We are a consumer brand selling gadgets and toys through retail chains, and we want a folding camera quadcopter that beginners fly by the live picture on their phone.
It will be made for us under contract and sold under our name.

1. Volume: 60,000 a year.
2. Take-off mass under 250 g, the limit of the lightest class of drone rules.
3. Folded, with propellers on, it fits a case of 200 x 95 x 115 mm inside.
4. It flies for 14 minutes on a charge in calm air, and can still climb when the battery is nearly empty.
5. It sends live 1080p video to a phone over Wi-Fi. The pilot can aim the view from level to straight down in flight. There is no other payload.
6. It works with our 2.4 GHz remote control. Control reaches 100 m, video 50 m.
7. It holds its place over a floor indoors, without satellite signals, and senses a wall half a metre away in front, behind and on both sides.
8. The user changes the battery by hand, without tools. A spare charges from any 5 V USB supply within 2.5 hours.
9. It opens and folds by hand. Nothing may fold by itself in flight.
10. The remote can stop the motors. There must also be a way to stop them that does not rely on software.
11. It survives a fall of 1 m on to a hard floor.
12. It is for dry weather, 0 to 40 °C, and lasts 100 flying hours.
13. The maker is a general consumer-electronics contractor with a tool room, plastics moulding, presses, machining, painting, circuit-board placement and assembly lines. It buys motors, cells, optics, springs, fasteners, cables, die castings, rubber and packaging from the usual trade suppliers.

# The design

I start with mass and energy, because they fix the rotors. I allow 190 g, which weighs 1.86 N, so each rotor lifts 0.47 N in hover. A pouch cell of 30 x 52 x 11 mm holds 1.8 Ah at 3.7 V, or 6.7 Wh, and weighs 36 g. Fourteen minutes then leaves about 28 W on average for everything.

**Rotors that fit the case**

Hover power falls as the rotor grows. At 115 mm the four discs cover 0.042 m², and the ideal hover power is about 8 W. A 90 mm rotor would need 115/90 = 1.28 times the rotor power and bring the flight down to between 11 and 12 minutes, so I stay at 115 mm.

The open machine is about 285 mm wide, so the arms must fold along the flanks. If all four lay at one level, each pod would have to lie beside the other arm of its flank. An arm is 10.4 mm wide, which would take the folded width from 83 to about 104 mm, against 95 allowed. So I set the front arms low and the rear arms 26 mm higher. Folded, they lie one above the other, with about 3 mm between the front blades and the underside of the rear arms. The rotor axes are then 63 mm apart along the body, and 63 + 115 = 178 mm is the folded length with the blades turned in line with the arms.

**Drive**

Small brushed motors with gears are the usual cheap drive, but their brushes wear out well before 100 hours. I use bought 1503 brushless outrunners on two ball bearings, with the blades straight on the bell. The winding is 4,100 rpm per volt. Hover takes 8,100 rpm, 4.2 mN·m and 2.1 A a motor. On a full cell the motor reaches 11,300 rpm at 3.8 A, and (11,300/8,100)² gives 1.9 times the hover thrust. At 3.3 V it is 1.3 times. I expect the centre of mass 6.5 mm ahead of the rotors' centre, so the front pair carries 54% and has only about 1.2 left.

Each blade swings on a shoulder screw. Spin opens it, and it gives way in a knock. The blades are PA6, in two hands. The screw is cold headed for this job, because its 2.2 mm shoulder over a 2.0 mm blade root sets the end play.

**Holding the arms open**

The fold axes are vertical, so thrust does not turn them. What mainly does is the motor's reaction, 8 mN·m at most. One bow of 0.5 x 3.5 mm stainless strip serves each pair of arms and presses into notches in both eyes, open and folded. A catch with its own spring in every hinge would double the springs and need room in a 6.5 mm deep eye. I estimate that an open arm lets go at 0.04 N·m, five times the motor's full torque. The open notch lies 2° past the stop, so the bow keeps pushing the arm home.

The pivot is a 4.4 mm moulded post, half on the hull and half on the canopy. A 1.7 x 12 mm screw from below draws the halves together, so the four hinges also hold the canopy down. The motor's three wires run through the hollow arm and round the pivot sleeve, under the spring, to a loop and a tie. I leave 12 mm of slack there; the fold should take 8.6.

**Battery in the tail**

A loose pack on a lead would leave beginners pulling on wires that carry 16 A. I make it a cartridge that slides up into the tail at 22°. The mouth then lies well below the rear hinges and leaves the tail above it free for the power button. Six blade contacts of 8 A, three to a pole, give 24 A. The plug is soldered to the main board, but its ears sit in two pockets of the chassis, which take the push and the pull. A moulded latch catches 1.4 mm deep and should free at about 6 N. The 1 A charger, fuse and protection board are in the cartridge, so a spare charges by itself.

**Camera and senses**

The tilt servo could be fixed in the nose beside a narrower camera head. That saves no width, as its 15 mm case and the 8 mm camera would then lie side by side, and it needs a mount of its own. I put it inside the head, with its output pressed into one fixed yoke. The head and leads ask about 1 mN·m; the servo is rated at 5. The other yoke is hollow and slit, so the leads can be laid in with their plugs on.

A downward optical-flow camera behind the belly cover holds position. Infrared emitters and receivers look forward, aft and to each side. The two antennas stand upright on masts of the chassis, above the main board's level.

**Making it**

At 60,000 a year the shells and small covers are injection moulded in ABS, and the arms with their covers and legs in toughened nylon. Walls are 1.0 to 1.4 mm, and 2.6 mm at the arms' roots. Nylon that has taken up moisture is less than half as stiff as ABS. I estimate that an arm then bends about 1 mm at full thrust; flight has to show that it stays steady. The hull and canopy part along their rim, and the battery mouth is a slanted shut-off in the hull's tool. The canopy needs two slides for its flank ports. Arms and arm covers come in four versions each, since front and rear differ and left mirrors right. The button and the eye lenses are PC. The springs come off a multi-slide. The boards are FR4, etched and reflowed.

**Assembly and service**

Each arm is built first with its motor, wires and cover. The belly cover, front arms and their spring go on to the hull, and the chassis closes over them. The main board goes down square to the battery bay, 22° from upright, so that its plug finds the pockets. Then come the small boards, button, rear arms and their spring, video board and canopy. The nose goes on as a unit: two tongues hook under the canopy and two screws hold the chin. Blades and battery are last. A blade is changed with one screw; a rear arm means taking off the nose and canopy, and a front arm the chassis as well.

**Check against the brief**

- Volume: 60,000 a year is 240 a working day, two hours' work for a one-cavity hard tool at about 30 s a shot (eight for the blades of one hand), so moulding meets it; the assembly times are to be worked out.
- Mass: 190 g by estimate against 250; to be weighed.
- Folded size: met, 178 x 83 x 102 mm against 200 x 95 x 115 mm.
- Flying time: missed with the guards that the rotors still need. With open rotors 6.7 Wh / 28 W is 14.3 minutes, to be tested, which drains the cell and leaves almost no margin. Fourteen minutes allow 28.7 W. Hover power grows with the mass to the power of 1.5, so about 3 g more uses that up. The nylon of the arms, covers and legs takes about half of it, as it weighs 1.7 g more than the ABS that the 190 g allow for, and four guards weigh more than the rest.
- Climb on a low battery: to be tested. I estimate 1.3 times hover thrust overall but 1.2 at the front, so there is little left for corrections in wind.
- Video and aim: 1080p module, 0 to 90° of tilt; met in hover. In forward flight the nose dips, so a level view needs tilt above 0°, which isn't in the model yet; how much has to be worked out.
- Remote and radio range: 2.4 GHz radio fitted; 100 m and 50 m to be tested. It must also speak the protocol of the buyer's remote, which I still have to ask for.
- Position hold and wall sensing: to be tested.
- Battery change: no tools, and about 6 N on the latch is light for a thumb; the pull against the six contacts has to be worked out. Charging from any 5 V USB supply: missed. 1.8 Ah at 1 A is 1.8 hours plus the slow end of the charge, so 2.5 hours are to be tested there, but a 0.5 A port misses them. Such a port gives 2.5 W, and 6.7 Wh / 2.5 W is 2.7 hours even without losses, so I ask the buyer: from what supply current up must the 2.5 hours hold? The rotor guards call for a larger cell, which 1 A may not fill in time.
- Folding: by hand, and held with five times the motor's torque; the 0.04 N·m is to be tested.
- Stopping: by remote, to be tested with the buyer's; its stop command is to end the throttle signals. Without software: missed. Holding the button for two seconds resets the processor through a transistor, but the motor controllers' own software must then see that the signals have ended. Pulling the battery cuts everything, but between turning rotors. So the button must also cut the controllers' 3 V supply, with resistors that hold the bridges off.
- Fall of 1 m: missed. The fall brings 0.19 x 9.81 x 1 = 1.9 J. I estimate that a slim arm root bears 15 N at the motor, which would need at least 124 mm of give. An arm that lands first may break, and at 73 mm from pivot to motor it can't give that far in any plastic. So the arms, with their covers and legs, are of toughened nylon, which bends where ABS would snap. Their roots, posts and stops must still be made to bear the harder blow that a shorter give brings. Drops on each arm, with its guard on and off, have to prove it.
- Dry use, 0 to 40 °C: there are vents and no seals; the main board's heat is to be tested, and the cell's sag at 0 °C has to be worked into the climb. 100 hours: to be tested. They are 430 flights of 14 minutes, and many pouch cells are rated for only 300 charges, so I ask the buyer whether the battery may be renewed.

Two more compromises remain, and I accept only the second. The blades have no guards, as rings would not fit the case, so safe handling is missed. They can cut a beginner, and a hand that reaches for the button or the battery passes between rear rotors only 285 - 2 x 115 = 55 mm apart. So each rotor must get a guard that clips on for flight and comes off for the case; the added weight would take the flight below 14 minutes, so the cell with its cartridge, the motors, the charging time, the take-off mass, the folded size and the climb on a low battery have to be worked out again. The tail feet end 6.3 mm above the level of the front legs, so the aircraft stands about 3° tail-low.

The model that follows still has open rotors, the cell, cartridge and motors chosen for flight without guards, and arm roots, posts and stops not yet strengthened for the harder blow. Its tilt ends at level, and its button leaves the motor controllers powered. It can't be released for tooling until these are changed and the buyer has answered on charging and on renewing the battery, as both answers bear on the cell.

design.py (build123d, millimetres) builds the pieces and their assembly, and ends with product, the parts list, where each made piece names the folder of its shop programs. Its other words: bodies: what moves as one, the first standing still; joins: how the copies of a body hold; joints: a tree, each at 0 in the pose drawn; stops: copies that meet at the end of a range; cables: drawn only; order: each copy with the way it comes from, and how far; show: about six seconds of the product at work; limbs: a latch, tab or flap that bends as part of its piece; yearly: how many are made in a year; spec: the ratings, loads, sizes and flows of such a product; drives: what moves each axis; tools: tool points with their payload; balances: it walks, flies, swims or balances. Part 1 of 3:

FILE: design.py
"""Folding camera quadcopter. z up, nose toward -y, the aircraft's left flank toward +x."""
import math
from dataclasses import dataclass
from functools import cache

from build123d import *


# ---- Mouldings and screws
WALL, HULL_WALL, LID, THIN, RIB = 1.1, 1.4, 1.2, 1.0, 1.0
DRAFT, PIN_DRAFT = 1.0, 0.6
SEAM_GAP, LEAD_IN, FIT = 0.1, 0.3, 0.2
BIG, BIG_LENGTH, BIG_PILOT, BIG_HOLE, BIG_BOSS, BIG_WELL = 1.7, 6, 1.3, 1.9, 3.8, 3.7  # shell screws
SMALL, SMALL_LENGTH, SMALL_PILOT, SMALL_HOLE, SMALL_BOSS, SMALL_WELL = 1.4, 4, 1.1, 1.6, 3.1, 3.1  # board and cover screws
SEAT, PILOT_DEPTH = 1.2, 0.6  # plastic under a shell screw's head; how far a boss enters its socket

# ---- Body skin: y, height of the crown, half width at the shoulder, half width at the knee, height of the knee
SKIN = [(-77, 90.6, 13.5, 18.4, 70), (-66, 96.8, 14.0, 19.7, 70), (-55, 100.7, 14.7, 20.6, 70), (-44, 102.0, 15.2, 21, 70),
        (-33, 101.4, 15.4, 21, 70), (-22, 99.0, 15.6, 21, 70), (-11, 95.5, 15.8, 21, 70), (0, 91.0, 16.0, 21, 70),
        (11, 86.0, 16.4, 21, 69.5), (22, 80.6, 17.0, 21, 68), (33, 75.0, 17.6, 21, 65.5), (44, 69.4, 18.2, 21, 62.5), (55, 63.8, 18.8, 21, 58.5)]
SKIN_FOOT, CROWN_SLOPE, SHOULDER_RUN = 26, 0.13, 6
TAIL_Y, TAIL_LEAN = 50.5, 14.5
BROW_Y, BROW_HALF, EYE_SWEEP = -73.5, 6.5, 17
JAW, JAW_LEAN, JAW_SWEEP, JAW_BLEND = (-71.8, 75), 20, 8.5, 1.5
CHIN_TOP, LIP_TOP, LIP_BACK = 39.5, 41.5, -53.8
MASK_SEAM = [(LIP_BACK, LIP_TOP), (-56, LIP_TOP), (-68, 75), (-68.6, 90.5), (-56, 96.3), (-52, 99.3), (-52, 120)]
# the raised panel on the flank, and the hollow behind it: corners (y, z) of the face, and of the foot of the bevel
FLANK_PAD = [(-33.7, 20), (-33.7, 72.5), (0.5, 72.5), (0.5, 69.5), (-9.5, 63), (-24.4, 20)], [(-43.3, 20), (-43.3, 79.5), (5.5, 79.5), (6.5, 65), (-1, 58), (-15, 20)]
FLANK_HOLLOW = [(-33.5, 19), (-33.5, 71.8), (-22, 71.8), (-20.5, 19)], [(-43, 19), (-43, 79), (-14, 79), (-12.5, 19)]
FLANK_PAD_X, FLANK_PAD_DEPTH, FLANK_PAD_R = 22.2, 4.4, (7, 14)
SCOOP = [(-17, 44), (-12.6, 34), (-17.4, 34)]
VISOR_RIDGE, VISOR_SHIFT = 6.8, (0, -0.7, 0.2)
GILLS, GILL_WIDTH, GILL_FLOOR = [((11.5, 6.5), (21.2, 11.4)), ((12, 13), (21.4, 17.4))], 1.3, 74
PORT, PORT_HEX, PORT_BOSS, PORT_BORE = (-3.5, 66), 4.2, 5.6, 3.0
PORT_HEX_X, PORT_BOSS_X, PORT_RECESS, PORT_RECESS_X = 22.6, 23.8, 5.4, 21.6

# ---- Hull
BELLY_Z, BILGE_R, TUB_HALF, TUB_FRONT = 28, 5.5, 20.8, -53.5
TUB_RAKE = [(-13, BELLY_Z), (-6, 30), (60, 59.5)]
KEEL_HALF, KEEL_Z, KEEL_FLARE, KEEL_FLOOR = 19.3, 14, 2, 2.4
CHIN_Y, CHIN_HALF, CHIN_Z, CHIN_R = -57, 17.5, 29.3, 3
FOOT, FOOT_X, FOOT_THICK = [(12.5, 20.5), (16.6, 7.4), (18.5, 6.3), (24.5, 6.3), (25.8, 8.5), (26.5, 15.5)], 17.6, 2.6
MASK_SCREW, LUG_HEIGHT = (11, -52.5), 6
BELLY_WINDOW, BELLY_COVER, BELLY_Y, BELLY_DEPTH, BELLY_SCREW_X = (18, 24), (33.4, 28), -28, 2.6, 13.5
RAIL_X, KERB = 12.5, (4, 40)  # the cartridge's rails; height and length of the kerbs that steer it from the mouth on
LEDGE, LEDGE_Z = [(20, -31), (22.7, -31), (22.7, -19.4), (21.5, -16.9), (20, -13.8)], 33.2  # closes the flank panel from below
RIM_LIP, RIM_LIP_HIGH = (20.37, -27.5, -9), 2  # outer face, from and to y: it stands inside the canopy's rim
# A side-looking infrared LED stands on that lip, leads up, and closes the scoop from inside: its body, its lens and that lens's height, its leads' pitch, its face
EMITTER, EMITTER_LENS, EMITTER_RISE, EMITTER_PITCH, EMITTER_X, EMITTER_Y = (4.5, 5.7, 1.5), 1.5, 1.2, 2.54, 20.2, -15.8


# ---- Arms and their hinges
@dataclass(frozen=True)
class Hinge:
    pivot: tuple  # on the left flank, at the top of the lower cheek
    aft: int  # 1: the open arm points aft, -1: forward
    sweep: float  # of the open arm from athwartships
    length: float  # pivot to rotor axis, along the arm
    offset: float  # and across it
    kink: float
    ramp: tuple  # where the arm deepens
    fold: float  # until the motor or its pod lies on the flank
    roof: float  # slope of the upper cheek
    relief: tuple  # where its zigzag lies
    plate: float  # height of the bevelled plate under the zigzag


FRONT = Hinge((26.5, -44, 34.5), -1, 30, 70.7, 5.4, 10.5, (14, 22), 121.6, 8, (0, -0.6), 0.5)
REAR = Hinge((28.5, 37, 60.5), 1, 35.5, 73.3, 5.5, 23, (23.5, 30), 127.4, 24, (1.4, -2.4), 0)
HINGES = (FRONT, REAR)
CHEEK = [(6, -5.2), (6, 6), (5, 7.1), (-15, 12.2), (-15, -24), (5.4, -6.6)]
CHEEK_TOP, CHEEK_GABLE, CHEEK_UNDER, CHEEK_BEVEL = 13, ((-3, -13, 17.3), (-0.5, 0.17, 1)), 4.2, 0.9
CHEEK_BLEND, UNDER_BLEND = 12, 6  # where the rear cheeks run into the flanks
CHEEK_PLATE = [(4.4, -4.6), (4.4, 5.2), (-4, 7.3), (-4, -11.6)]
ZIGZAG, ZIGZAG_HIGH = [(-2.2, 3.8), (1.2, 2.5), (-2.2, -2), (1.2, -3.3)], 0.35
ARM_WIDTH, ARM_DEPTH, ARM_ROOT, ARM_EDGE, ARM_PLAY = 10.4, 11.2, 6.5, 1.2, 0.2
ARM_TOP = ARM_ROOT + ARM_PLAY
ROOT_WALL = 2.6  # of the arm's root and of its open stop, for 15 N at the motor
EYE_R, POST, POST_SPLIT, SLEEVE, END_PLAY = 5.5, 4.4, 3.4, 6.7, 0.1
PIVOT_SEAT, PIVOT_LENGTH = -2.4, 12  # of the screw that draws the two halves of a post together
POST_SPIGOT = (2.8, 0.8)  # the upper half of a post enters the lower, and so locates the canopy
WIRE_GAP, WIRE_GAP_TOP, WIRE_GROOVE = (135, 280), -3.7, 4.4  # sector of the eye that the motor wires leave by, and their groove
POD_R, POD_TOP, POD_FLOOR, POD_SPIGOT, POD_BLEND = 9.7, -1.7, -4.0, 8.4, 12
POD_WINDOW, POD_WINDOW_X = (2.8, 8.6), -5.6  # the motor's flat plug passes it
LEG_TOP, LEG_TIP, LEG_AT, LEG_TURN, LEG_CORE, LEG_ROUND = (5.6, 9.2), (3.4, 6.4), (0.9, -1.3), 15, 24, 0.45
# One bow of spring strip presses into the eyes of both arms of a pair: 7 N in the open notches, 13 N and 810 MPa between them.
# An open arm lets go at 0.04 N m, five times the motor's full torque
# Its back is drawn straight; fitted, it curves, and the kink stands up to 2.7 (front) and 3.6 (rear) nearer the noses
BOW_THICK, BOW_WIDTH, BOW_R, BOW_REACH, BOW_FLANK, BOW_NOSE, BOW_SLANT = 0.5, 3.5, 2, 7.5, 3.3, 40, 4
BOW_FREE, BOW_POST, BOW_SLOT, BOW_Z = {FRONT: 23.5, REAR: 26}, 11.2, 0.9, ARM_TOP + WIRE_GAP_TOP + 0.1
BOW_KEEPER, BOW_POST_WIDE, BOW_POST_WALL = 12.2, 2.6, 2.8  # the wall that takes the bow's 13 N bears 6 MPa
# depth of the open and of the folded notch, and how far each lies past its stop, so that the bow keeps pushing the arm home
NOTCHES, PAST_STOP, NOTCH_SEATED = (0.8, 0.6), (2, 6), 0.66

# ---- Motors (1503 outrunner, z = 0 on the mounting face) and blades
BELL_R, BELL_FOOT, BELL_TOP, BELL_PLATE = 9, 2.6, 10.4, 1.3
BASE_R, BASE_THICK, TUBE_R, TUBE_TOP, MOTOR_CIRCLE = 8.4, 2, 3.2, 7.6, 9  # three M1.6 on a 9 mm circle
STATOR_R, STATOR_Z, STATOR_THICK, SLOTS, POLES = 7.3, 4.2, 3, 9, 12
SHAFT, BEARING, BEARING_Z = 2, (5, 2.5), (0.6, 5.1)  # MR52 bearings, 2 x 5 x 2.5
BLADE_PIVOT, BLADE_SEAT, BLADE_EYE, BLADE_ROOT = 5.5, 10.6, 2.9, 2.0
# radius from the pivot, chord, sweep, pitch angle, thickness, height
BLADE = [(1.5, 4.4, 0, 0, 1.8, 1.0), (7, 6.4, 0, 5, 1.6, 1.3), (13, 11, -0.4, 18, 1.3, 2.1), (20, 14, -0.8, 19, 1.1, 2.5), (28, 13.8, -0.8, 16, 1.0, 2.6),
         (36, 12.2, -0.6, 13, 0.95, 2.6), (43, 10.2, -0.6, 11, 0.9, 2.6), (48.5, 7.8, -0.9, 10, 0.85, 2.6), (52, 4.4, -1.6, 9, 0.8, 2.6)]
BLADE_LAND, BLADE_CAMBER = 0.6, 0.045
BLADE_SWING = (-140, 127)  # until it meets the other blade's root, or the bell
SHOULDER, SHOULDER_LENGTH, BLADE_HEAD, BLADE_THREAD = 2.4, BLADE_ROOT + FIT, (4, 1.1), 2

# ---- Nose and camera (the head's origin lies on its tilt axis)
EYE, EYE_RIM, EYE_PROUD = [(4.6, 86.2), (12.1, 91.9), (16.5, 77.4)], 1.2, 0.9
EYE_LAMP, EYE_LAMP_D = (10.7, 86.7), 2.2
BROW_RECESS, BROW_FLOOR, BROW_PORT = (13.6, 75.4, 83), -71.5, (79.3, 3.6)
BROW_STEP = (13, 88.7, 0.5)
BROW_TUBE = 4.9  # bore of the light-tight tube round the front emitter
# Two sprung tongues tuck under the canopy, and their barbs hook behind a ridge in its roof, which holds the mask's crown shut
TONGUE, TONGUE_X, TONGUE_TOP, CROWN_Y = (1.4, 8, 1.2), 4, 98.9, MASK_SEAM[-1][0] - SEAM_GAP
HOOK, HOOK_LAND, HOOK_RAMP, HOOK_CLEAR = 0.8, 0.6, 25, 0.1  # the barb's height, top and lead-in; room between tongue and ridge
BAY_HALF, BAY_Z, BAY_BACK, BAY_R = 14.8, (48.5, 73.3), -60.5, 2.5
TILT = (0, -76.7, 59)
HEAD_FRONT = [(0, 13.4, 9.3, 2.8), (-6.1, 13.2, 9.1, 2.8), (-8.2, 11.7, 8.2, 2.9)]  # y, half width, half height, corner
HEAD_REAR = [(0, 13.4, 9.3, 2.8), (6, 13.2, 9.1, 2.8), (11.6, 13.0, 6, 1.6)]
LENS, LENS_RING, LENS_FRONT, LENS_BARREL = (5.9, -1.9), 5.8, -10.8, 5.6
SIDE_LENS, SIDE_LENS_D = (-7.4, -2.5), 5  # trim: there is no second sensor behind it
WINDOW, WINDOW_SIZE = (4.4, 7.4), (7.4, 3)
HEAD_SCREWS, HEAD_SCREW_SEAT = [(-2.4, 5.9), (-2.4, -5.9)], 1.0
TRUNNION, DRUM_R, DRUM_FACE_R, DRUM_X = 6, 6.7, 6.1, (13.6, 16.8, 17.7, 19)
YOKE_X, YOKE_HALF, YOKE_SCREW, YOKE_WAY = 17.6, 4.5, (15.6, 2.3), (15.1, -2)
PLUG_WAY = (7, 3.6)  # window behind the head, which passes a JST SH 4 plug of 6 x 2.8
SERVO_X, SERVO_BACK, SERVO_HALF, SERVO_SHAFT, SERVO_TEETH, SERVO_REACH = (-11.4, 3.6), 10.2, 3.1, 2.8, 15, -17
MODULE, MODULE_THICK, MODULE_PLAY = 8, 2.2, 0.03  # its nest keeps the horizon within a degree

# ---- Battery cartridge: it slides up into the tail; its origin is the sill of the mouth
BATTERY_AT, BATTERY_RISE = (0, 28.7, 16), 22
PACK_HALF, PACK_LENGTH, PACK_LOW, PACK_HIGH, PACK_RAMP, PACK_PLAY = 16.8, 69, 15.2, 21, (-31, -24), 0.3
CAP, CAP_HALF, CAP_TOP, CAP_STEP = [(0.55, -1), (2.4, -1), (6, 3.4), (7.5, 12), (7.8, 30), (0.2, 30)], 19.1, 22.8, 0.35
LATCH_HALF, LATCH_ROOT, LATCH_TIP, LATCH_THICK, BARB = 6, -23, 11, 2.4, 1.7  # a thumb frees it with 6 N, at 17 MPa
LATCH_PRESS, LATCH_PLAY, LATCH_SILL = 5.2, 0.05, 15.4  # degrees: the barb, which catches 1.4 deep, then clears by 0.4; its play, with 0.3 more as the cartridge is pushed home; the tab's stop
LATCH_RIB_Z = 13  # lower edge of the ribs that carry the tongue's root
ROOF_RAMP, ROOF_SLOPE = -36, 30  # where the chassis' roof rails begin to open toward the mouth
CELL, CELL_Y = (30, 52, 11), -24
CELL_PAD, CELL_PAD_Y = (20, 16, 3), -41  # squeezed to 2
BULKHEAD_HIGH, CELL_PLAY = 9.8, 0.25  # flat walls take both ends of the cell; its leads pass over the front one
PACK_BOARD, PACK_BOARD_AT, PACK_SCREWS = (30.6, 16), (0, -59.6, 5), [(-12.3, -5), (12.3, 5.4)]
PACK_SCREW_LENGTH, CAP_SCREW, CAP_SEAT = 6, (11.5, 3.9), 21
SOCKET, CONTACT_PITCH, CONTACT_Z = (17, 7, 6.5), 2.5, 9.5
# The aircraft's plug stands square to the cartridge, and its ears sit in two pockets of the chassis, which take the push and the pull
PLUG_BODY, PLUG_EARS, PLUG_EAR_HALF, PLUG_TAIL, POCKET_WALL, POCKET_PLAY = (-74.2, -69.3), (-73.1, -71.1), 11, -75.4, 1.6, 0.05

# ---- Chassis and boards
BOARD = 1.0
DECK_Z, DECK_HALF, DECK_Y = 56.3, 18.8, (-55, 45)
DECK_WINDOWS = [(0, -18.5, SOCKET[0] + 0.4, 45), (0, 18, 20, 22), (13.6, -46.3, 6.6, 8), (-13.6, -46.3, 6.6, 8), (0, -51.6, 8, 3.6)]
GUIDE, GUIDE_FLARE = (-29, -11, 43), (7, 8)  # the cartridge's side guides: from and to y, lower edge; length and angle of their mouths
WIRE_GUARD, WIRE_GUARD_Z = (17.7, -45.8, 7.6), 34.6  # x, y and width of the blade that keeps the front motor wires down, clear of the detent spring; its lower edge
TIE_BAR, TIE_BAND, TIE_HEAD, FRONT_TIE, REAR_TIE = 2.6, (1.8, 0.7), (3.4, 2.4, 3.2), (16.9, -45.8, 60), (13.6, 35.5, DECK_Z + WALL)
PHASE_WIRE = 0.8
CHASSIS_SCREWS = [(6, -46.5, 43), (-6, -46.5, 43), (13.5, 41.5, 49), (-13.5, 41.5, 49)]
MAIN_BOARD, MAIN_AT = (30.4, 68), (0, -7, 60)
MAIN_SCREWS = [(x, y) for y in (-31, 31) for x in (-12.2, 12.2)]
VIDEO_BOARD, VIDEO_AT, VIDEO_SCREWS = (31, 20), (0, -46.5, 69), [(-12.8, -6), (12.8, -6)]
TAIL_BOARD, TAIL_AT, TAIL_SCREWS = (22.6, 13), (0, 38, 58.9), [(-7.4, -3.8), (7.4, -3.8)]
NOSE_BOARD, NOSE_AT, NOSE_SCREWS = [(-15, -4.5), (15, -4.5), (12, 8.5), (-12, 8.5)], (0, -65.6, BROW_PORT[0]), [(-8.6, -1.6), (8.6, -1.6)]
SENSOR_BOARD, SENSOR_X, SENSOR_Z = (12, 11), 16.6, 59
FLOW_BOARD, FLOW_Y, FLOW_Z, FLOW_SCREW_X = (16, 11), -32, 30.6, 5.8
ANTENNA, ANTENNA_Z, MAST, MAST_DRAFT = (3, 22, 0.8), 75.5, (16.2, -18, 82), 0.5  # radio link and Wi-Fi stand upright on two masts, above the boards' planes
BUTTON, BUTTON_Y, BUTTON_FLANGE, BUTTON_PLAY = (7, 3), 46.3, 1.1, 0.1
BUTTON_PIP, BUTTON_PIP_HIGH = (2.4, 0.7), 0.3  # behind the flange: it passes over the tail board's edge, and works the switch
SWITCH_PROUD, SWITCH_STROKE = 0.3, 0.2  # the plunger, past that edge, and its way to the click
BUTTON_TRAVEL = round(BUTTON_Y - BUTTON_FLANGE - BUTTON_PIP_HIGH - TAIL_AT[1] - TAIL_BOARD[1] / 2 - SWITCH_PROUD + SWITCH_STROKE, 1)
TAIL_PORT_X, TAIL_PORTS = 7.5, [(3.4, 3.2), (6, 2.8)]  # wide and high: the aft emitter's on the left, the receiver's on the right

RIM_LIP_Z = FRONT.pivot[2] + RIM_LIP_HIGH
HULL_SEAM = [(-11, FRONT.pivot[2]), (-8.7, 44.6), (0.3, 59.8), (3, 64.8), (14, 64), (18.5, REAR.pivot[2])]
BATTERY = Pos(BATTERY_AT) * Rot(-BATTERY_RISE, 0, 0)
CUT = Mode.SUBTRACT


def tan(angle):
    return math.tan(math.radians(angle))


def polar(radius, angle):
    return radius * math.cos(math.radians(angle)), radius * math.sin(math.radians(angle))


def both(shape):
    """A feature of the left side and its twin on the right."""
    return [shape, shape.mirror(Plane.YZ)]


def outline(points, inset=0.0, corner=0.0):
    with BuildSketch() as sketch:
        with BuildLine():
            Polyline(*points, close=True)
        make_face()
        if inset:
            offset(amount=-inset, kind=Kind.INTERSECTION)
        if corner:
            fillet(sketch.vertices(), corner)
    return sketch.face()


def across(points, x0=-60, x1=60, inset=0.0):
    """A side profile (y, z), extruded from x0 to x1."""
    return Solid.extrude(Plane.YZ.offset(x0) * outline(points, inset), (x1 - x0, 0, 0))


def across_y(points, y0, y1):
    """A front profile (x, z), extruded from y0 to y1."""
    return Solid.extrude(Plane.XZ.offset(-y0) * outline(points), (0, y1 - y0, 0))


def block(x0, x1, y0, y1, z0, z1):
    return Solid.make_box(x1 - x0, y1 - y0, z1 - z0, Plane((x0, y0, z0)))


def peg(root, tip, d, draft=PIN_DRAFT):
    """A boss or core pin: d across at its tip, thicker toward its root."""
    way = Vector(tip) - Vector(root)
    if not draft:
        return Solid.make_cylinder(d / 2, way.length, Plane(root, z_dir=way))
    return Solid.make_cone(d / 2 + way.length * tan(draft), d / 2, way.length, Plane(root, z_dir=way))


def bore(start, end, d):
    return peg(start, end, d, 0)


def pilot(mouth, floor, d):
    """A cored hole for a tapping screw: d across halfway down."""
    return peg(mouth, floor, d - (Vector(floor) - Vector(mouth)).length * tan(DRAFT), DRAFT)


def pad(x, y, wide, long, root, tip, corner=0.0, draft=PIN_DRAFT, on=Plane.XY):
    """A rib or pocket: wide x long at its tip, larger toward its root."""
    grow = abs(tip - root) * tan(draft)
    with BuildPart() as part:
        for level, more in ((root, grow), (tip, 0)):
            with BuildSketch(on.offset(level)), Locations((x, y)):
                if corner:
                    RectangleRounded(wide + 2 * more, long + 2 * more, corner + more)
                else:
                    Rectangle(wide + 2 * more, long + 2 * more)
        loft(ruled=True)
    return part.solid()


def faceted(facets, inset=0.0):
    """What lies behind all facets (point, outward normal), each moved in by inset."""
    solid = block(-130, 130, -130, 130, -130, 130)
    for point, normal in facets:
        solid = solid.split(Plane(Vector(point) - Vector(normal).normalized() * inset, z_dir=normal), keep=Keep.BOTTOM)
    return solid


def flanks(point, normal):
    return [(point, normal), ((-point[0], *point[1:]), (-normal[0], *normal[1:]))]


def in_battery(x, y, z):
    return tuple((BATTERY * Pos(x, y, z)).position)


def at_hinge(shape, hinge):
    """A feature drawn about the pivot (x outward, y toward the open stop), on both flanks."""
    return both((shape if hinge.aft > 0 else shape.mirror(Plane.XZ)).moved(Pos(hinge.pivot)))


FACING_NOSE = Plane((0, 0, 0), x_dir=(1, 0, 0), z_dir=(0, -1, 0))  # sketch (x, z); offsets run forward
INTO_BAY, UP_BAY = (0, *polar(-1, -BATTERY_RISE)), (0, *polar(1, 90 - BATTERY_RISE))


# ================================================================ Body skin
@cache
def skin(inset=0.0):
    """The hump: drafted flanks, cheeks that lean in, round shoulders and a crowned back."""
    sections = []
    for k, (y, top, shoulder, half, knee) in enumerate(SKIN):
        before, after = SKIN[max(k - 1, 0)], SKIN[min(k + 1, len(SKIN) - 1)]
        top -= inset * math.hypot(1, (after[1] - before[1]) / (after[0] - before[0]))
        crown_x = shoulder - SHOULDER_RUN
        crown = Vector(0, y, top + CROWN_SLOPE * crown_x / 2)
        corner = Vector(shoulder - 0.85 * inset, y, crown.Z - CROWN_SLOPE * (shoulder - 0.85 * inset))
        bend = Vector(half - inset, y, knee - 0.3 * inset)
        foot = Vector(bend.X + (bend.Z - SKIN_FOOT) * tan(DRAFT), y, SKIN_FOOT - inset)
        low, cheek, ridge = bend + (foot - bend) * 0.2, bend + (corner - bend) * 0.72, Vector(crown_x, y, crown.Z - CROWN_SLOPE * crown_x)
        flip = lambda p: Vector(-p.X, p.Y, p.Z)
        side = [(foot, low), (low, bend, cheek), (cheek, corner, ridge)]
        curves = side + [(ridge, crown, flip(ridge))] + [[flip(p) for p in c[::-1]] for c in side[::-1]] + [(flip(foot), foot)]
        sections.append(Wire([Edge.make_bezier(*c) if len(c) > 2 else Edge.make_line(*c) for c in curves]))
    return Solid.make_loft(sections)


EYE_FACET = ((BROW_HALF, BROW_Y, 0), (tan(EYE_SWEEP), -1, 0))


@cache
def body_ends(inset=0.0):
    """The facets of the face, and the end of the tail."""
    return faceted([((0, BROW_Y, 0), (0, -1, 0)), *flanks(*EYE_FACET), ((0, *JAW), (0, -1, -tan(JAW_LEAN))),
                    *flanks((BROW_HALF + 1, *JAW), (tan(JAW_SWEEP), -1, -tan(JAW_LEAN))),
                    ((0, TAIL_Y, REAR.pivot[2]), (0, 1, tan(3)))], inset)


@cache
def nose_zone(gap=0.0):
    return across([(-90, 20), (LIP_BACK + 0.3, 20), *MASK_SEAM, (-90, 120)], inset=gap)


@cache
def below_seam():
    """All that lies under the seam between canopy and hull."""
    return across([(-120, -20), (-120, FRONT.pivot[2]), *HULL_SEAM, (120, REAR.pivot[2]), (120, -20)], -100, 100)


def flank_pad(inset=0.0):
    """The raised panel on the flank, with its wide bevel."""
    lean = Plane((FLANK_PAD_X - inset, 0, PORT[1]), x_dir=(0, 1, 0), z_dir=(1, 0, tan(DRAFT)))
    with BuildPart() as part:
        for corners, depth, radius in zip(FLANK_HOLLOW if inset else FLANK_PAD, (0, FLANK_PAD_DEPTH), FLANK_PAD_R):
            with BuildSketch(lean.offset(-depth)) as level:
                Polygon(*[(y, z - PORT[1]) for y, z in corners[::-1]], align=None)
                fillet(level.vertices().group_by(Axis.X)[0].sort_by(Axis.Y)[-1], radius)
        loft(ruled=True)
    return part.solid()


def upper_cheek(hinge, inset=0.0):
    outer = CHEEK[0][0]
    facets = [((outer, 0, CHEEK_TOP), (tan(hinge.roof), 0.04, 1))]
    if hinge.aft > 0:
        facets.append(CHEEK_GABLE)
    plan = [(x, y - (ROOT_WALL / WALL - 1) * inset * (y > 0)) for x, y in CHEEK]
    with BuildPart() as part:
        extrude(Plane.XY.offset(-1 - inset) * outline(plan, inset * (1 - tan(1.5))), 24, dir=(0, 0, 1), taper=1.5)
        add(faceted(facets, inset), mode=Mode.INTERSECT)
        if not inset:
            roof = max((f for f in part.faces() if f.normal_at().Z > 0.8), key=lambda f: f.center().X)
            chamfer([e for e in roof.edges() if max(v.X for v in e.vertices()) > 4], CHEEK_BEVEL)
    return part.solid()


def lower_cheek(hinge, inset=0.0):
    facets = [((CHEEK[0][0], 0, -CHEEK_UNDER), (0.11, 0, -1)), ((-11 - inset, 0, 0), (-1, 0, -0.03)), ((-4, -12, -CHEEK_UNDER - 1), (0.11, -0.7, -1))]
    with BuildPart() as part:
        extrude(Plane.XY.offset(1 + inset) * outline(CHEEK, inset * (1 - tan(1.5))), 9, dir=(0, 0, -1), taper=1.5)
        add(faceted(facets, inset), mode=Mode.INTERSECT)
    return part.solid()


def arm_edge(hinge, side, end):
    """One edge of the arm's plan, side millimetres off its middle: at the eye, the kink and the end."""
    root = math.degrees(math.atan2(hinge.offset, hinge.kink))
    return [polar(side, root + 90), (hinge.kink - side * tan(root / 2), hinge.offset + side), (end, hinge.offset + side)]


def turned(points, angle):
    return [tuple(Vector(*p).rotate(Axis.Z, angle))[:2] for p in points]


def arm_slot(hinge):
    """The room that the arm sweeps between the cheeks; its one end is the open stop."""
    wires = []
    for z, half in ((-2, ARM_WIDTH / 2 - 0.02), (ARM_TOP + ARM_PLAY, ARM_WIDTH / 2 - 0.13)):
        points = turned(arm_edge(hinge, half, 26), hinge.sweep) + [(30, -10)] + turned(arm_edge(hinge, -half, 26), hinge.sweep - hinge.fold - 2)[::-1]
        wires.append(Wire.make_polygon([(*p, z) for p in points]))
    return Solid.make_loft(wires, True)


def cheek_relief(hinge):
    """The zigzag on top of a cheek, and the plate that it stands on."""
    roof = Plane((CHEEK[0][0], 0, CHEEK_TOP), z_dir=(tan(hinge.roof), 0.04, 1))
    with BuildPart() as part:
        with BuildSketch(Plane.XY.offset(CHEEK_TOP - 1)):
            for a, b in zip(ZIGZAG, ZIGZAG[1:]):
                way = Vector(b) - Vector(a)
                with Locations((Vector(a) + Vector(b)) / 2 + Vector(hinge.relief)):
                    SlotCenterToCenter(way.length, 1, rotation=math.degrees(math.atan2(way.Y, way.X)))
        extrude(amount=8)
        split(bisect_by=roof.offset(hinge.plate + ZIGZAG_HIGH), keep=Keep.BOTTOM)
        if hinge.plate:
            add(Solid.extrude(Plane.XY.offset(CHEEK_TOP - 1) * outline(CHEEK_PLATE), (0, 0, 8)) & faceted([(roof.offset(hinge.plate).origin, roof.z_dir)]))
            top = part.faces().filter_by(lambda f: f.normal_at().Z > 0.9).sort_by(SortBy.AREA)[-1]
            chamfer(top.outer_wire().edges(), 0.9 * hinge.plate)
        split(bisect_by=roof.offset(-0.3), keep=Keep.TOP)
    return part.solid()


def cheek_roots(edges):
    """The upright edges in which the rear cheeks' fronts meet the flanks."""
    return [e for e in edges if 15 < e.center().Y < 21 and e.center().Z > REAR.pivot[2] - 2 and abs((e @ 0).Z - (e @ 1).Z) > 2.5 and abs((e @ 0).Y - (e @ 1).Y) < 5]


@cache
def canopy_body(inset=0.0):
    """The canopy as a solid; with an inset, the room inside it."""
    with BuildPart() as part:
        add(skin(inset))
        add(body_ends(inset), mode=Mode.INTERSECT)
        add(both(flank_pad(inset)) + [twin for hinge in HINGES for twin in at_hinge(upper_cheek(hinge, inset), hinge)])
        if not inset:
            fillet(cheek_roots(part.edges()), CHEEK_BLEND)
    return part.solid()


def gills():
    cuts = []
    for a, b in GILLS:
        way, middle = Vector(b) - Vector(a), (Vector(a) + Vector(b)) / 2
        cuts += both(pad(0, 0, way.length, GILL_WIDTH, 100, GILL_FLOOR, 0.5).moved(Pos(middle) * Rot(0, 0, math.degrees(math.atan2(way.Y, way.X)))))
    return cuts


def button_window():
    """Half in the hull and half in the canopy"""
    return pad(0, REAR.pivot[2], BUTTON[0] + 2 * BUTTON_PLAY, BUTTON[1] + 2 * BUTTON_PLAY, -45, -53, 1.3, 0, FACING_NOSE)


def tail_openings():
    """The button's window, and two notches in the canopy's rim for the aft obstacle sensor"""
    return [button_window(), *(pad(side * TAIL_PORT_X, REAR.pivot[2], wide, 2 * high, -47, -53, 1.5, 0, FACING_NOSE) for side, (wide, high) in zip((1, -1), TAIL_PORTS))]


def button_guide(x, root, tip):
    """A rib inside the tail that guides the button"""
    return pad(x, BUTTON_Y + 1.6, HULL_WALL, 3.1, root, tip, draft=0.5)


def port_recess():
    """The hexagon that is sunk into the flank panel round the port."""
    with BuildPart() as part:
        with BuildSketch(Plane.YZ.offset(PORT_RECESS_X)), Locations(PORT):
            RegularPolygon(PORT_RECESS, 6)
        extrude(amount=2, taper=-10)
    return part.solid()


def port_bezel():
    """The hexagon and boss round a flank sensor's port."""
    with BuildPart() as part:
        with BuildSketch(Plane.YZ.offset(PORT_HEX_X - 2.4)), Locations(PORT):
            RegularPolygon(PORT_HEX + 0.2, 6)
        extrude(amount=2.4, taper=5)
        add(peg((PORT_HEX_X - 0.5, *PORT), (PORT_BOSS_X, *PORT), PORT_BOSS, 3))
    return part.solid()


def pivot_post(hinge):
    """The upper half of the arm's post, and the cross of ribs that its thrust bears on"""
    with BuildPart() as part:
        add([pad(0, 0, wide, long, 22, ARM_TOP + END_PLAY) for wide, long in ((RIB, 30), (11.6, RIB))])
        add(peg((0, 0, 22), (0, 0, POST_SPLIT), POST, 0.5))
        add(upper_cheek(hinge, WALL / 2), mode=Mode.INTERSECT)
        chamfer(part.edges().group_by(Axis.Z)[0], LEAD_IN)
        add(peg((0, 0, POST_SPLIT + 0.1), (0, 0, POST_SPLIT - POST_SPIGOT[1]), POST_SPIGOT[0], 8))
        add(pilot((0, 0, POST_SPLIT - POST_SPIGOT[1]), (0, 0, CHEEK_TOP - 0.6), BIG_PILOT), mode=CUT)
    return part.solid()


def on_hinges(feature):
    return [twin for hinge in HINGES for twin in at_hinge(feature(hinge), hinge)]


def bow_line(hinge):
    """Corners of the middle of a bow's left half, from the kink of its back to the end of its nose; the pivots lie on y = 0."""
    tip = hinge.pivot[0] - EYE_R + NOTCH_SEATED - BOW_THICK / 2 + (BOW_R + BOW_THICK / 2) * (1 / math.cos(math.radians(BOW_NOSE)) - 1)
    along, back = polar(BOW_FLANK, BOW_NOSE)
    return [(0, (tip - back) * tan(BOW_SLANT) - BOW_REACH), (tip - back, -BOW_REACH), (tip - back, -along), (tip, 0), (tip - back, along)]


def bow_place(hinge):
    return Pos(0, hinge.pivot[1], hinge.pivot[2] + BOW_Z) * Rot(0, 0, 90 - 90 * hinge.aft)


def on_bow(hinge, x):
    """A place on the bow's back, on the aircraft's left: y toward the noses."""
    x *= hinge.aft
    return bow_place(hinge) * Pos(x, bow_line(hinge)[0][1] - abs(x) * tan(BOW_SLANT)) * Rot(0, 0, -hinge.aft * BOW_SLANT)


def bow_post(hinge, foot):
    """Slotted post: the bow's back bears on one wall, and is free to slide along it"""
    with BuildPart() as part:
        add(pad(0, (BOW_THICK - BOW_SLOT) / 2, BOW_POST_WIDE, BOW_SLOT + 2 * BOW_POST_WALL, foot - hinge.pivot[2] - BOW_Z, BOW_WIDTH, 0.5))
        add(block(-2, 2, BOW_THICK / 2 - BOW_SLOT, BOW_THICK / 2, 0, 5), mode=CUT)
        chamfer([e for e in part.edges().group_by(Axis.Z)[-1] if abs(e.center().Y) < BOW_SLOT], LEAD_IN)
    return part.solid().moved(on_bow(hinge, hinge.pivot[0] - BOW_POST))


def bow_keeper(hinge, root):
    """A finger that keeps the bow down in its slots"""
    return pad(0, 0, WALL, 2.4, root, BOW_WIDTH + FIT + 0.1).moved(on_bow(hinge, BOW_KEEPER))


def crown_ridge():
    """The mask's barbs hook behind it"""
    return pad(0, CROWN_Y + TONGUE[1] - FIT - RIB / 2, 2 * (TONGUE_X + TONGUE[0]), RIB, 104, TONGUE_TOP + HOOK_CLEAR) & skin(WALL / 2)


def make_canopy():
    with BuildPart() as part:
        add(canopy_body())
        add(both(port_recess()), mode=CUT)
        add(on_hinges(cheek_relief) + both(port_bezel()))
        add(canopy_body(WALL), mode=CUT)
        add([nose_zone(), below_seam(), across(SCOOP), *on_hinges(arm_slot)], mode=CUT)
        keeper = pad(SENSOR_X + 1.6, PORT[0], 4.4, RIB, 92, SENSOR_Z + SENSOR_BOARD[1] + FIT + 0.1) & skin(WALL / 2)  # holds a flank sensor down
        guide = button_guide(1.8, 70, REAR.pivot[2] + BUTTON[1] / 2 + BUTTON_PLAY) & skin(WALL / 2)
        finger = bow_keeper(REAR, 20) & skin(WALL / 2)
        add(on_hinges(pivot_post) + both(keeper) + both(guide) + both(finger) + [crown_ridge()])
        add(both(peg((25, *PORT), (19.5, *PORT), PORT_BORE)) + gills() + tail_openings(), mode=CUT)
    return part.part


# ================================================================ Hull
@cache
def hull_body(inset=0.0):
    """Tub, chin, battery keel and lower cheeks as a solid; with an inset, the room inside."""
    seam, top = FRONT.pivot[2], 70 + inset
    bow, tail = ((0, TUB_FRONT, seam), (0, -1, -tan(DRAFT))), ((0, TAIL_Y, REAR.pivot[2]), (0, 1, -tan(TAIL_LEAN)))
    keel = [*flanks((KEEL_HALF, 0, KEEL_Z), (1, 0, -tan(KEEL_FLARE))), ((0, 0, top + inset), (0, 0, 1))]
    rake = [((0, *a), (0, b[1] - a[1], a[0] - b[0])) for a, b in zip(TUB_RAKE, TUB_RAKE[1:])]
    low, high = TUB_HALF - inset - (seam - BELLY_Z - inset) * tan(PIN_DRAFT), TUB_HALF - inset + (top - seam) * tan(PIN_DRAFT)
    with BuildPart() as part:
        with BuildSketch(FACING_NOSE) as section:
            Polygon((-low, BELLY_Z + inset), (low, BELLY_Z + inset), (high, top), (-high, top), align=None)
            fillet(section.vertices().group_by(Axis.Y)[0], BILGE_R - inset)
        extrude(amount=60, both=True)
        add(faceted([bow, tail, *rake], inset), mode=Mode.INTERSECT)
        tunnel = faceted([*keel, (in_battery(0, 0, -KEEL_FLOOR), -Vector(UP_BAY)), (in_battery(0, -0.1, 0), -Vector(INTO_BAY)), ((0, -25, 0), (0, -1, 0))], inset)
        stern = faceted([*keel, (in_battery(0, 0, CAP_TOP + PACK_PLAY), -Vector(UP_BAY)), tail, ((0, 20, 0), (0, -1, 0))], inset)
        chin = pad(0, CHIN_Y + 6, 2 * (CHIN_HALF - inset), 12 - 2 * inset, CHIN_TOP + 1 + inset, CHIN_Z + inset, CHIN_R - inset, DRAFT)
        add([tunnel, stern, chin, *(cheek & faceted([bow], inset) for cheek in on_hinges(lambda hinge: lower_cheek(hinge, 1.1 * inset)))])
        if not inset:
            fillet(cheek_roots(part.edges()), UNDER_BLEND)
            add(both(Solid.extrude(Plane.XY.offset(LEDGE_Z) * outline(LEDGE), (0, 0, seam - LEDGE_Z))))
    return part.solid()


@cache
def hull_side():
    """All that lies under the hull's rim: the seam, and the chin that rises to the mask."""
    with BuildPart() as part:
        add(below_seam())
        add(pad(0, TUB_FRONT + HULL_WALL - 30, 2 * (TUB_HALF - 0.7), 60, 30, CHIN_TOP))
    return part.solid()


def battery_mouth():
    half = PACK_HALF + PACK_PLAY
    with BuildPart() as part:
        with BuildSketch(FACING_NOSE.offset(-0.5)):
            Polygon((-half, -0.2), (half, -0.2), (half + 0.4, PACK_HIGH + PACK_PLAY), (-half - 0.4, PACK_HIGH + PACK_PLAY), align=None)
        extrude(amount=2.5)
    return part.solid().moved(BATTERY)


def hull_wells():
    """Where the hull's screws go in from below: x, y, the level that the head bears on."""
    pivots = [(side * h.pivot[0], h.pivot[1], h.pivot[2] + PIVOT_SEAT) for h in HINGES for side in (1, -1)]
    return pivots + [(side * MASK_SCREW[0], MASK_SCREW[1], CHIN_TOP - SEAT) for side in (1, -1)]


def hinge_seat(hinge):
    """On a lower cheek: the ribbed boss that the eye stands on, and the lower half of its post"""
    with BuildPart() as part:
        add([peg((0, 0, -8), (0, 0, ARM_PLAY - END_PLAY), SLEEVE), *(pad(0, 0, wide, long, -8, -0.3) for wide, long in ((HULL_WALL, 30), (15, HULL_WALL)))])
        add(lower_cheek(hinge, WALL / 2), mode=Mode.INTERSECT)
        add(peg((0, 0, 0), (0, 0, POST_SPLIT), POST, 0.5))
        chamfer(part.edges().group_by(Axis.Z)[-1], LEAD_IN)
        add(peg((0, 0, POST_SPLIT + 0.1), (0, 0, POST_SPLIT - POST_SPIGOT[1] - 0.1), POST_SPIGOT[0] + 0.07, 8), mode=CUT)
    return part.solid()


def kerb():
    """Beside the cartridge, from the mouth to the chassis' guides; its top slopes in"""
    x, (high, long) = PACK_HALF + PACK_PLAY + 0.1, KERB
    section = outline([(x - 0.1, -8), (x + 0.1, high), (x + 2.6, high + 6), (x + 2.6, -8)])
    return Solid.extrude(FACING_NOSE.offset(1) * section, (0, 1 - long, 0)).moved(BATTERY)


def rim_lip():
    """The hull's wall runs on inside the canopy, and two ribs back the flank panel where the hand grips it"""
    (x, first, last), seam = RIM_LIP, FRONT.pivot[2]
    with BuildPart() as part:
        add(pad(x - LID / 2, (first + last) / 2, LID, last - first, BELLY_Z, RIM_LIP_Z, draft=0.5) & hull_body(WALL / 4))
        add([across_y([(x - 0.5, seam - 0.5), (21.55, seam - 0.5), (21.5, seam + 1), (20.9, RIM_LIP_Z), (x - 0.5, RIM_LIP_Z)], y, y + LID) for y in (-26, -22.8)])
    return part.solid()


def emitter_cradle():
    """The lip rises on each side of the LED"""
    wide, high, thick = EMITTER
    return [pad(EMITTER_X - thick / 2, EMITTER_Y + side * (wide + FIT / 2), thick, wide, BELLY_Z, RIM_LIP_Z + high / 2, draft=0.5) & hull_body(WALL / 4) for side in (1, -1)]


BELLY_BOSS = BELLY_Z + 6.6


def hull_drillings():
    """Wells and holes for the screws that go in from below"""
    return [hole for x, y, z in hull_wells() for hole in (peg((x, y, z - 11), (x, y, z), BIG_WELL), bore((x, y, z - 1), (x, y, z + 7), BIG_HOLE))]


def make_hull():
    inside = hull_body(WALL / 2)
    with BuildPart() as part:
        add(hull_body())
        fin = across(FOOT, 10, 25) & faceted([((FOOT_X + side * FOOT_THICK / 2, 0, KEEL_Z), (side, 0, -tan(DRAFT))) for side in (1, -1)])
        add(both(fin))
        add([hull_body(HULL_WALL), battery_mouth()], mode=CUT)
        add(hull_side(), mode=Mode.INTERSECT)
        # the battery's rails, and the bosses for chassis, mask and belly cover
        under_pack = faceted([(in_battery(0, 0, -0.15), UP_BAY)]) & inside
        rail = pad(RAIL_X, -2, HULL_WALL, 58, 10, 42, draft=0.5) & under_pack
        posts = [peg((x, y, z - 18), (x, y, z + PILOT_DEPTH), BIG_BOSS) & inside for x, y, z in CHASSIS_SCREWS]
        posts += [pad(x, y + 3.5, 2.6, 6, z - 18, z - 1.2) & inside for x, y, z in CHASSIS_SCREWS if y > 0]
        well = (peg((*MASK_SCREW, BELLY_Z), (*MASK_SCREW, CHIN_TOP), BIG_WELL + 2 * HULL_WALL) + pad(MASK_SCREW[0], MASK_SCREW[1] - 3, 3.6, 2, BELLY_Z, CHIN_TOP)) & inside
        boss = peg((BELLY_SCREW_X, BELLY_Y, BELLY_Z + 0.5), (BELLY_SCREW_X, BELLY_Y, BELLY_BOSS), BIG_BOSS)
        guides = [button_guide(x, 44, REAR.pivot[2] + high) & inside for x, high in ((1.8, -1), (BUTTON[0] / 2 + BUTTON_PLAY + HULL_WALL / 2, 0))]
        add([twin for feature in (rail, kerb() & inside, rim_lip(), *emitter_cradle(), well, boss, bow_post(FRONT, BELLY_Z) & under_pack, *guides) for twin in both(feature)] + posts + on_hinges(hinge_seat))
        pilots = [pilot((x, y, z + 1), (x, y, z - 5.5), BIG_PILOT) for x, y, z in CHASSIS_SCREWS] + both(pilot((BELLY_SCREW_X, BELLY_Y, BELLY_Z - 1), (BELLY_SCREW_X, BELLY_Y, BELLY_BOSS - WALL), BIG_PILOT))
        add(pilots + hull_drillings() + [button_window(), pad(0, BELLY_Y, *BELLY_WINDOW, BELLY_Z - 1, BELLY_Z + 2, 2)], mode=CUT)
    return part.part


def make_belly_cover():
    """Vented tray under the belly, which carries the flow camera"""
    floor = BELLY_Z - BELLY_DEPTH
    with BuildPart() as part:
        add(pad(0, BELLY_Y, *BELLY_COVER, BELLY_Z, floor, 3, 6))
        add(pad(0, BELLY_Y, BELLY_COVER[0] - 2 * THIN + 0.2, BELLY_COVER[1] - 2 * THIN + 0.2, BELLY_Z + 1, floor + THIN, 2.1, 6), mode=CUT)
        for side in (1, -1):
            x = side * BELLY_SCREW_X
            add([peg((x, BELLY_Y, floor + 0.5), (x, BELLY_Y, BELLY_Z), BIG_WELL + 2), pad(x + side * 1.3, BELLY_Y, 2.6, BIG_WELL + 2, floor + 0.5, BELLY_Z)])
            add([bore((x, BELLY_Y, floor), (x, BELLY_Y, BELLY_Z - SEAT), BIG_WELL), bore((x, BELLY_Y, floor), (x, BELLY_Y, BELLY_Z), BIG_HOLE)], mode=CUT)
            x = side * FLOW_SCREW_X
            add(peg((x, FLOW_Y, floor + 0.5), (x, FLOW_Y, FLOW_Z), SMALL_BOSS))
            add(bore((x, FLOW_Y, FLOW_Z), (x, FLOW_Y, floor + THIN), SMALL_PILOT), mode=CUT)
            add(pad(0, BELLY_Y + side * (BELLY_WINDOW[1] / 2 - 0.7), 12, RIB, floor + 0.5, BELLY_Z + 1))
        with BuildSketch(Plane.XY.offset(floor)):
            with Locations((0, FLOW_Y)):
                Circle(2.6)
            with Locations((0, BELLY_Y + 5.5)), GridLocations(2.8, 0, 7, 1):
                SlotOverall(7, 1.3, rotation=90)
        extrude(amount=THIN, mode=CUT)
    return part.part


def plug_slot():
    """The way of the battery plug's ears, square to the bay: the part that is cored from above, and the part cored from below"""
    fore, aft = PLUG_EARS[0] - POCKET_PLAY, PLUG_EARS[1] + POCKET_PLAY
    at = lambda y, up: in_battery(0, y, CONTACT_Z - SOCKET[2] / 2 + up)[1:]
    foot, knee, top = at(aft, 0), at(fore, (aft - fore) / tan(BATTERY_RISE) - 0.3), at(aft, 12)
    parts = ([foot, top, (knee[0] - 0.1, top[1]), knee], top[1], foot[1]), ([foot, knee, at(fore, -1), at(aft, -1)], foot[1] - 1, knee[1])
    return [across(points) & pad(0, foot[0], 2 * (PLUG_EAR_HALF + POCKET_PLAY), 20, root, tip, draft=0.5) for points, root, tip in parts]


def plug_pocket():
    """The block under the deck that one ear sits in"""
    floor, (back, front) = CONTACT_Z - SOCKET[2] / 2, PLUG_EARS
    inner, outer = SOCKET[0] / 2 + 0.3, PLUG_EAR_HALF + POCKET_WALL
    fore, low = in_battery(0, back - POCKET_WALL, floor)[1], in_battery(0, front + POCKET_WALL, floor)[2]
    return pad((inner + outer) / 2, fore + 6, outer - inner, 12, DECK_Z + 0.5, low, draft=0.5) & faceted([(in_battery(0, front + POCKET_WALL, floor), -Vector(way)) for way in (INTO_BAY, UP_BAY)])


def wire_guard():
    """Its lower edge is round, as the wires slide under it"""
    x, y, wide = WIRE_GUARD
    with BuildPart() as part:
        add(pad(x, y, RIB, wide, DECK_Z + 0.5, WIRE_GUARD_Z, draft=0.5))
        fillet(part.edges().group_by(Axis.Z)[0].filter_by(Axis.Y), 0.45)
    return part.solid()

def make_chassis():
    """Deck over the battery: the tunnel's roof rails hang under it, the boards stand on it"""
    top = DECK_Z + WALL
    stands = [(x + at[0], y + at[1], at[2]) for at, screws in ((MAIN_AT, MAIN_SCREWS), (VIDEO_AT, VIDEO_SCREWS), (TAIL_AT, TAIL_SCREWS)) for x, y in screws]
    with BuildPart() as part:
        with BuildSketch(Plane.XY.offset(DECK_Z)):
            with Locations((0, sum(DECK_Y) / 2)):
                RectangleRounded(2 * DECK_HALF, DECK_Y[1] - DECK_Y[0], 3)
            for x, y, wide, long in DECK_WINDOWS:
                with Locations((x, y)):
                    RectangleRounded(wide, long, 1.5, mode=CUT)
            with Locations(REAR_TIE[:2], (-REAR_TIE[0], REAR_TIE[1])), GridLocations(TIE_BAR + 1.2, 0, 2, 1):
                Rectangle(1.2, TIE_BAND[0] + 0.6, mode=CUT)
        extrude(amount=WALL)
        roof = PACK_LOW + PACK_PLAY
        rail = pad(12, -2, RIB, 52, DECK_Z + 0.5, 38, draft=0.5) & faceted([(in_battery(0, ROOF_RAMP, roof), (0, *polar(-1, 90 - BATTERY_RISE + slope))) for slope in (0, ROOF_SLOPE)])
        # a rib under each edge, tied to the screw wells; a deep length of it guides the cartridge, and flares toward the mouth
        edge, (front_x, front_y, _), (rear_x, rear_y, _) = PACK_HALF + PACK_PLAY + 0.6, *CHASSIS_SCREWS[::2]
        cross = front_y + 4.9
        (first, last, low), (flare, angle) = GUIDE, GUIDE_FLARE
        guide = pad(edge, (first + last) / 2, RIB, last - first, DECK_Z + 0.5, low, draft=0.5)
        mouth = pad(RIB / 2, flare / 2, RIB, flare, DECK_Z, low, draft=0.5).moved(Pos(edge - RIB / 2, last, 0) * Rot(0, 0, -angle))
        mast = pad(MAST[0], MAST[1], WALL, ANTENNA[0] + 1.4, top - 0.5, MAST[2], draft=MAST_DRAFT) + pad(MAST[0] + 1.1, MAST[1], 2.2, RIB, top - 0.5, MAST[2] - 12, draft=MAST_DRAFT)
        ribs = [pad((x0 + x1) / 2, (y0 + y1) / 2, x1 - x0 + RIB, y1 - y0 + RIB, DECK_Z + 0.5, DECK_Z - 3, draft=0.5)
                for x0, x1, y0, y1 in ((edge, edge, cross, rear_y), (rear_x, edge, rear_y, rear_y), (front_x, edge, cross, cross), (front_x, front_x, front_y, cross))]
        tie_bar = pad(FRONT_TIE[0] + WALL / 2, FRONT_TIE[1], WALL - 0.04, TIE_BAR - 0.04, top, FRONT_TIE[2] + 2.2, draft=0.5)
        bows = [bow_post(REAR, top - 0.5), bow_keeper(FRONT, DECK_Z + 0.5 - FRONT.pivot[2] - BOW_Z)]
        slots = [pad(SENSOR_X + BOARD / 2, PORT[0] + side * (SENSOR_BOARD[0] / 2 + 0.15), 3.3, 2.1, top - 0.5, SENSOR_Z + 3) for side in (1, -1)]
        add([twin for feature in (rail, guide, mouth, *ribs, tie_bar, wire_guard(), plug_pocket(), mast, *bows, *slots) for twin in both(feature)])
        add([peg((x, y, DECK_Z + 0.5), (x, y, z), BIG_WELL + 2 * THIN) for x, y, z in CHASSIS_SCREWS])
        add([peg((x, y, top - 0.5), (x, y, z), SMALL_BOSS) for x, y, z in stands] + [peg((x, y, top - 0.5), (x, y, DECK_Z - 1), SMALL_BOSS) for x, y, z in stands if z < MAIN_AT[2]])
        holes = [pilot((x, y, z), (x, y, max(z - SMALL_LENGTH, DECK_Z - 1)), SMALL_PILOT) for x, y, z in stands]
        for x, y, z in CHASSIS_SCREWS:
            holes += [peg((x, y, top + 1), (x, y, z + PILOT_DEPTH + SEAT), BIG_WELL), bore((x, y, z), (x, y, top), BIG_HOLE), peg((x, y, z - 1), (x, y, z + PILOT_DEPTH), BIG_BOSS + FIT, 5)]
        slot = pad(SENSOR_X + BOARD / 2, PORT[0], BOARD + FIT, SENSOR_BOARD[0] + FIT + 0.1, 70, SENSOR_Z, draft=0)
        add([*holes, *both(slot), *plug_slot()], mode=CUT)
    return part.part


def make_button():
    """Power button in the tail; a pip behind its flange works the switch"""
    with BuildPart() as part:
        add(pad(0, 0, BUTTON[0] + 2.4, BUTTON[1] + 1.6, BUTTON_FLANGE, 0, 1, on=FACING_NOSE))
        add(pad(0, 0, *BUTTON_PIP, BUTTON_FLANGE, BUTTON_FLANGE + BUTTON_PIP_HIGH, draft=10, on=FACING_NOSE))
        add(pad(0, 0, BUTTON[0] - 0.08, BUTTON[1] - 0.08, 0, BUTTON_Y - TAIL_Y - 1, 1.2, 0.5, FACING_NOSE))
        fillet(part.edges().group_by(Axis.Y)[-1], 0.4)
    return part.part


# ================================================================ Nose
def eye_plate(inset, front, back):
    """The eye's triangle between two planes parallel to its facet (depths into the mask)."""
    face = FACING_NOSE.offset(60) * outline(EYE, inset, max(EYE_RIM + 0.1 - inset, 0.3))
    normal = Vector(EYE_FACET[1]).normalized()
    return Solid.extrude(face, (0, -20, 0)) & faceted([(Vector(EYE_FACET[0]) - normal * front, normal), (Vector(EYE_FACET[0]) - normal * back, -normal)])


def make_eye_trim(side=1):
    with BuildPart() as part:
        add(eye_plate(0, -EYE_PROUD, 0))
        add(eye_plate(EYE_RIM, -2, 1), mode=CUT)
        if side < 0:
            mirror(about=Plane.YZ, mode=Mode.REPLACE)
    return part.part


def make_eye_lens(side=1):
    with BuildPart() as part:
        add(eye_plate(EYE_RIM + FIT / 2, -0.4, WALL + 0.5))
        add(eye_plate(EYE_RIM - 0.35, WALL, WALL + THIN))  # flange behind the mask
        x, z = EYE_LAMP
        on_lamp = lambda high: Vector(x, BROW_Y + (x - BROW_HALF) * tan(EYE_SWEEP), z) + Vector(EYE_FACET[1]).normalized() * high
        add(peg(on_lamp(0.3), on_lamp(0.8), EYE_LAMP_D, 25))
        add(peg(on_lamp(0.9), on_lamp(0.5), EYE_LAMP_D - 1.4, 45), mode=CUT)
        if side < 0:
            mirror(about=Plane.YZ, mode=Mode.REPLACE)
    return part.part


def camera_bay(grow=0.0):
    """The recess that the camera swings in, and the two pockets of its yokes."""
    with BuildPart() as part:
        add(pad(0, sum(BAY_Z) / 2, 2 * (BAY_HALF + grow), BAY_Z[1] - BAY_Z[0] + 2 * grow, 80, -BAY_BACK - grow, BAY_R + grow, DRAFT, FACING_NOSE))
        add(pad(0, TILT[2], 2 * (YOKE_X + 0.15 + 2 * grow), 2 * (YOKE_HALF + 0.15 + grow), 80, -BAY_BACK - grow, 0, PIN_DRAFT, FACING_NOSE))
    return part.solid()


def brow_recess(grow=0.0):
    wide, low, high = BROW_RECESS
    return pad(0, (low + high) / 2, wide + 2 * grow, high - low + 2 * grow, 80, -BROW_FLOOR - grow, 0.8 + grow, 5, FACING_NOSE)


def brow_step(grow=0.0):
    wide, low, deep = BROW_STEP
    return pad(0, low + 4, wide + 2 * grow, 8 + 2 * grow, 76, -BROW_Y - deep - grow, 0.5 + grow, 10, FACING_NOSE)


@cache
def mask_body(inset=0.0):
    """The mask without its visor as a solid; with an inset, the room behind it."""
    chin = [((0, LIP_BACK, CHIN_TOP), (0, -tan(DRAFT) if inset else 0, -1)), *flanks((TUB_HALF - 1.6, 0, CHIN_TOP), (1, -0.02, -1))]
    with BuildPart() as part:
        add(skin(inset))
        add(body_ends(inset), mode=Mode.INTERSECT)
        add(faceted(chin + [((0, -45 + 2 * inset, 0), (0, 1, 0))], inset), mode=Mode.INTERSECT)
        if not inset:
            jaws = [f for f in part.faces().filter_by(GeomType.PLANE) if -0.5 < f.normal_at().Z < -0.2]
            fillet([e for f in jaws for e in f.edges() if min(abs(v.X) for v in e.vertices()) > CHIN_HALF], JAW_BLEND)
        add([camera_bay(inset), brow_recess(inset), brow_step(inset)], mode=CUT)
    return part.solid()


def mask_tongue():
    """A rib under the crown, and the barbed arm that runs on from it. With the chin screws out, swinging the chin forward unhooks it"""
    wide, long, thick = TONGUE
    catch, under, middle, top = CROWN_Y + long, TONGUE_TOP - thick, TONGUE_TOP - thick / 2, TONGUE_TOP + HOOK
    root, tip = CROWN_Y - 14, catch + HOOK_LAND + (top - middle) / tan(HOOK_RAMP)
    with BuildPart() as part:
        add(across([*[(y, under + (y - catch) * tan(PIN_DRAFT)) for y in (root, tip)], (tip, middle), (catch + HOOK_LAND, top), (catch, top),
                    (catch, TONGUE_TOP), (CROWN_Y, TONGUE_TOP), (CROWN_Y, 104), (root, 104)]))
        add(faceted([((TONGUE_X + side * wide / 2, CROWN_Y, 0), (side, tan(PIN_DRAFT), 0)) for side in (1, -1)]), mode=Mode.INTERSECT)
        add(skin(WALL / 2), mode=Mode.INTERSECT)
    return part.solid()


def make_mask():
    inside = mask_body(WALL / 2)
    lamps = [(x, z + NOSE_AT[2]) for x, z in NOSE_SCREWS]
    with BuildPart() as part:
        add(mask_body())
        add(skin().moved(Pos(VISOR_SHIFT)) & pad(0, 100, 2 * VISOR_RIDGE, 16, 40, -BROW_Y - BROW_STEP[2] - 0.6, 0, DRAFT, FACING_NOSE))
        add(nose_zone(SEAM_GAP), mode=Mode.INTERSECT)
        add(camera_bay(WALL) & body_ends(WALL / 2) & pad(0, TILT[2], 2 * (YOKE_X + 0.15 + THIN), 40, 80, -BAY_BACK - WALL, on=FACING_NOSE))
        add(mask_body(WALL), mode=CUT)
        # lugs for the chin screws, tongues that tuck under the canopy, and the light board's bosses
        lug = pad(MASK_SCREW[0], CHIN_TOP + LUG_HEIGHT / 2 - 0.5, BIG_BOSS, LUG_HEIGHT + 1, 64, -MASK_SCREW[1] - 2, 0, PIN_DRAFT, FACING_NOSE) & body_ends(WALL / 2) & block(0, 30, -70, 0, CHIN_TOP, 60)
        add(both(lug) + both(mask_tongue()) + [peg((x, -75, z), (x, NOSE_AT[1] - BOARD, z), SMALL_BOSS, DRAFT) & inside for x, z in lamps])
        on_port = lambda y: (0, y, BROW_PORT[0])
        add(peg(on_port(BROW_FLOOR + WALL / 2), on_port(NOSE_AT[1] - BOARD), BROW_TUBE + 2 * THIN))
        holes = [camera_bay(), bore(on_port(-75), on_port(BROW_FLOOR + 2), BROW_PORT[1]), peg(on_port(NOSE_AT[1]), on_port(BROW_FLOOR + WALL), BROW_TUBE)]
        holes += both(eye_plate(EYE_RIM, -1, WALL + 0.2)) + both(pilot((*MASK_SCREW, CHIN_TOP - 1), (*MASK_SCREW, CHIN_TOP + LUG_HEIGHT - 0.6), BIG_PILOT))
        holes += [pilot((x, NOSE_AT[1], z), (x, NOSE_AT[1] - SMALL_LENGTH - 0.6, z), SMALL_PILOT) for x, z in lamps]
        holes += both(bore(*[(YOKE_SCREW[0], BAY_BACK + y, TILT[2] + YOKE_SCREW[1]) for y in (-1, 2)], SMALL_HOLE))
        holes.append(pad(YOKE_WAY[0] + 1.3 - PLUG_WAY[0] / 2, TILT[2] + YOKE_WAY[1], *PLUG_WAY, 1 - BAY_BACK, -BAY_BACK - 2, 0.6, on=FACING_NOSE))
        add(holes, mode=CUT)
    return part.part


def make_brow_lens():
    """Infrared window in the brow port."""
    with BuildPart() as part:
        with BuildSketch(Plane.XZ):
            with BuildLine():
                r = (BROW_PORT[1] - FIT) / 2
                Polyline((r, WALL - 0.2), (r, 0), (r + 0.6, 0), (r + 0.6, -0.8), (0, -0.8), (0, WALL + 0.7))
                RadiusArc((0, WALL + 0.7), (r, WALL - 0.2), 2.3)
            make_face()
        revolve(axis=Axis.Z)
    return part.part
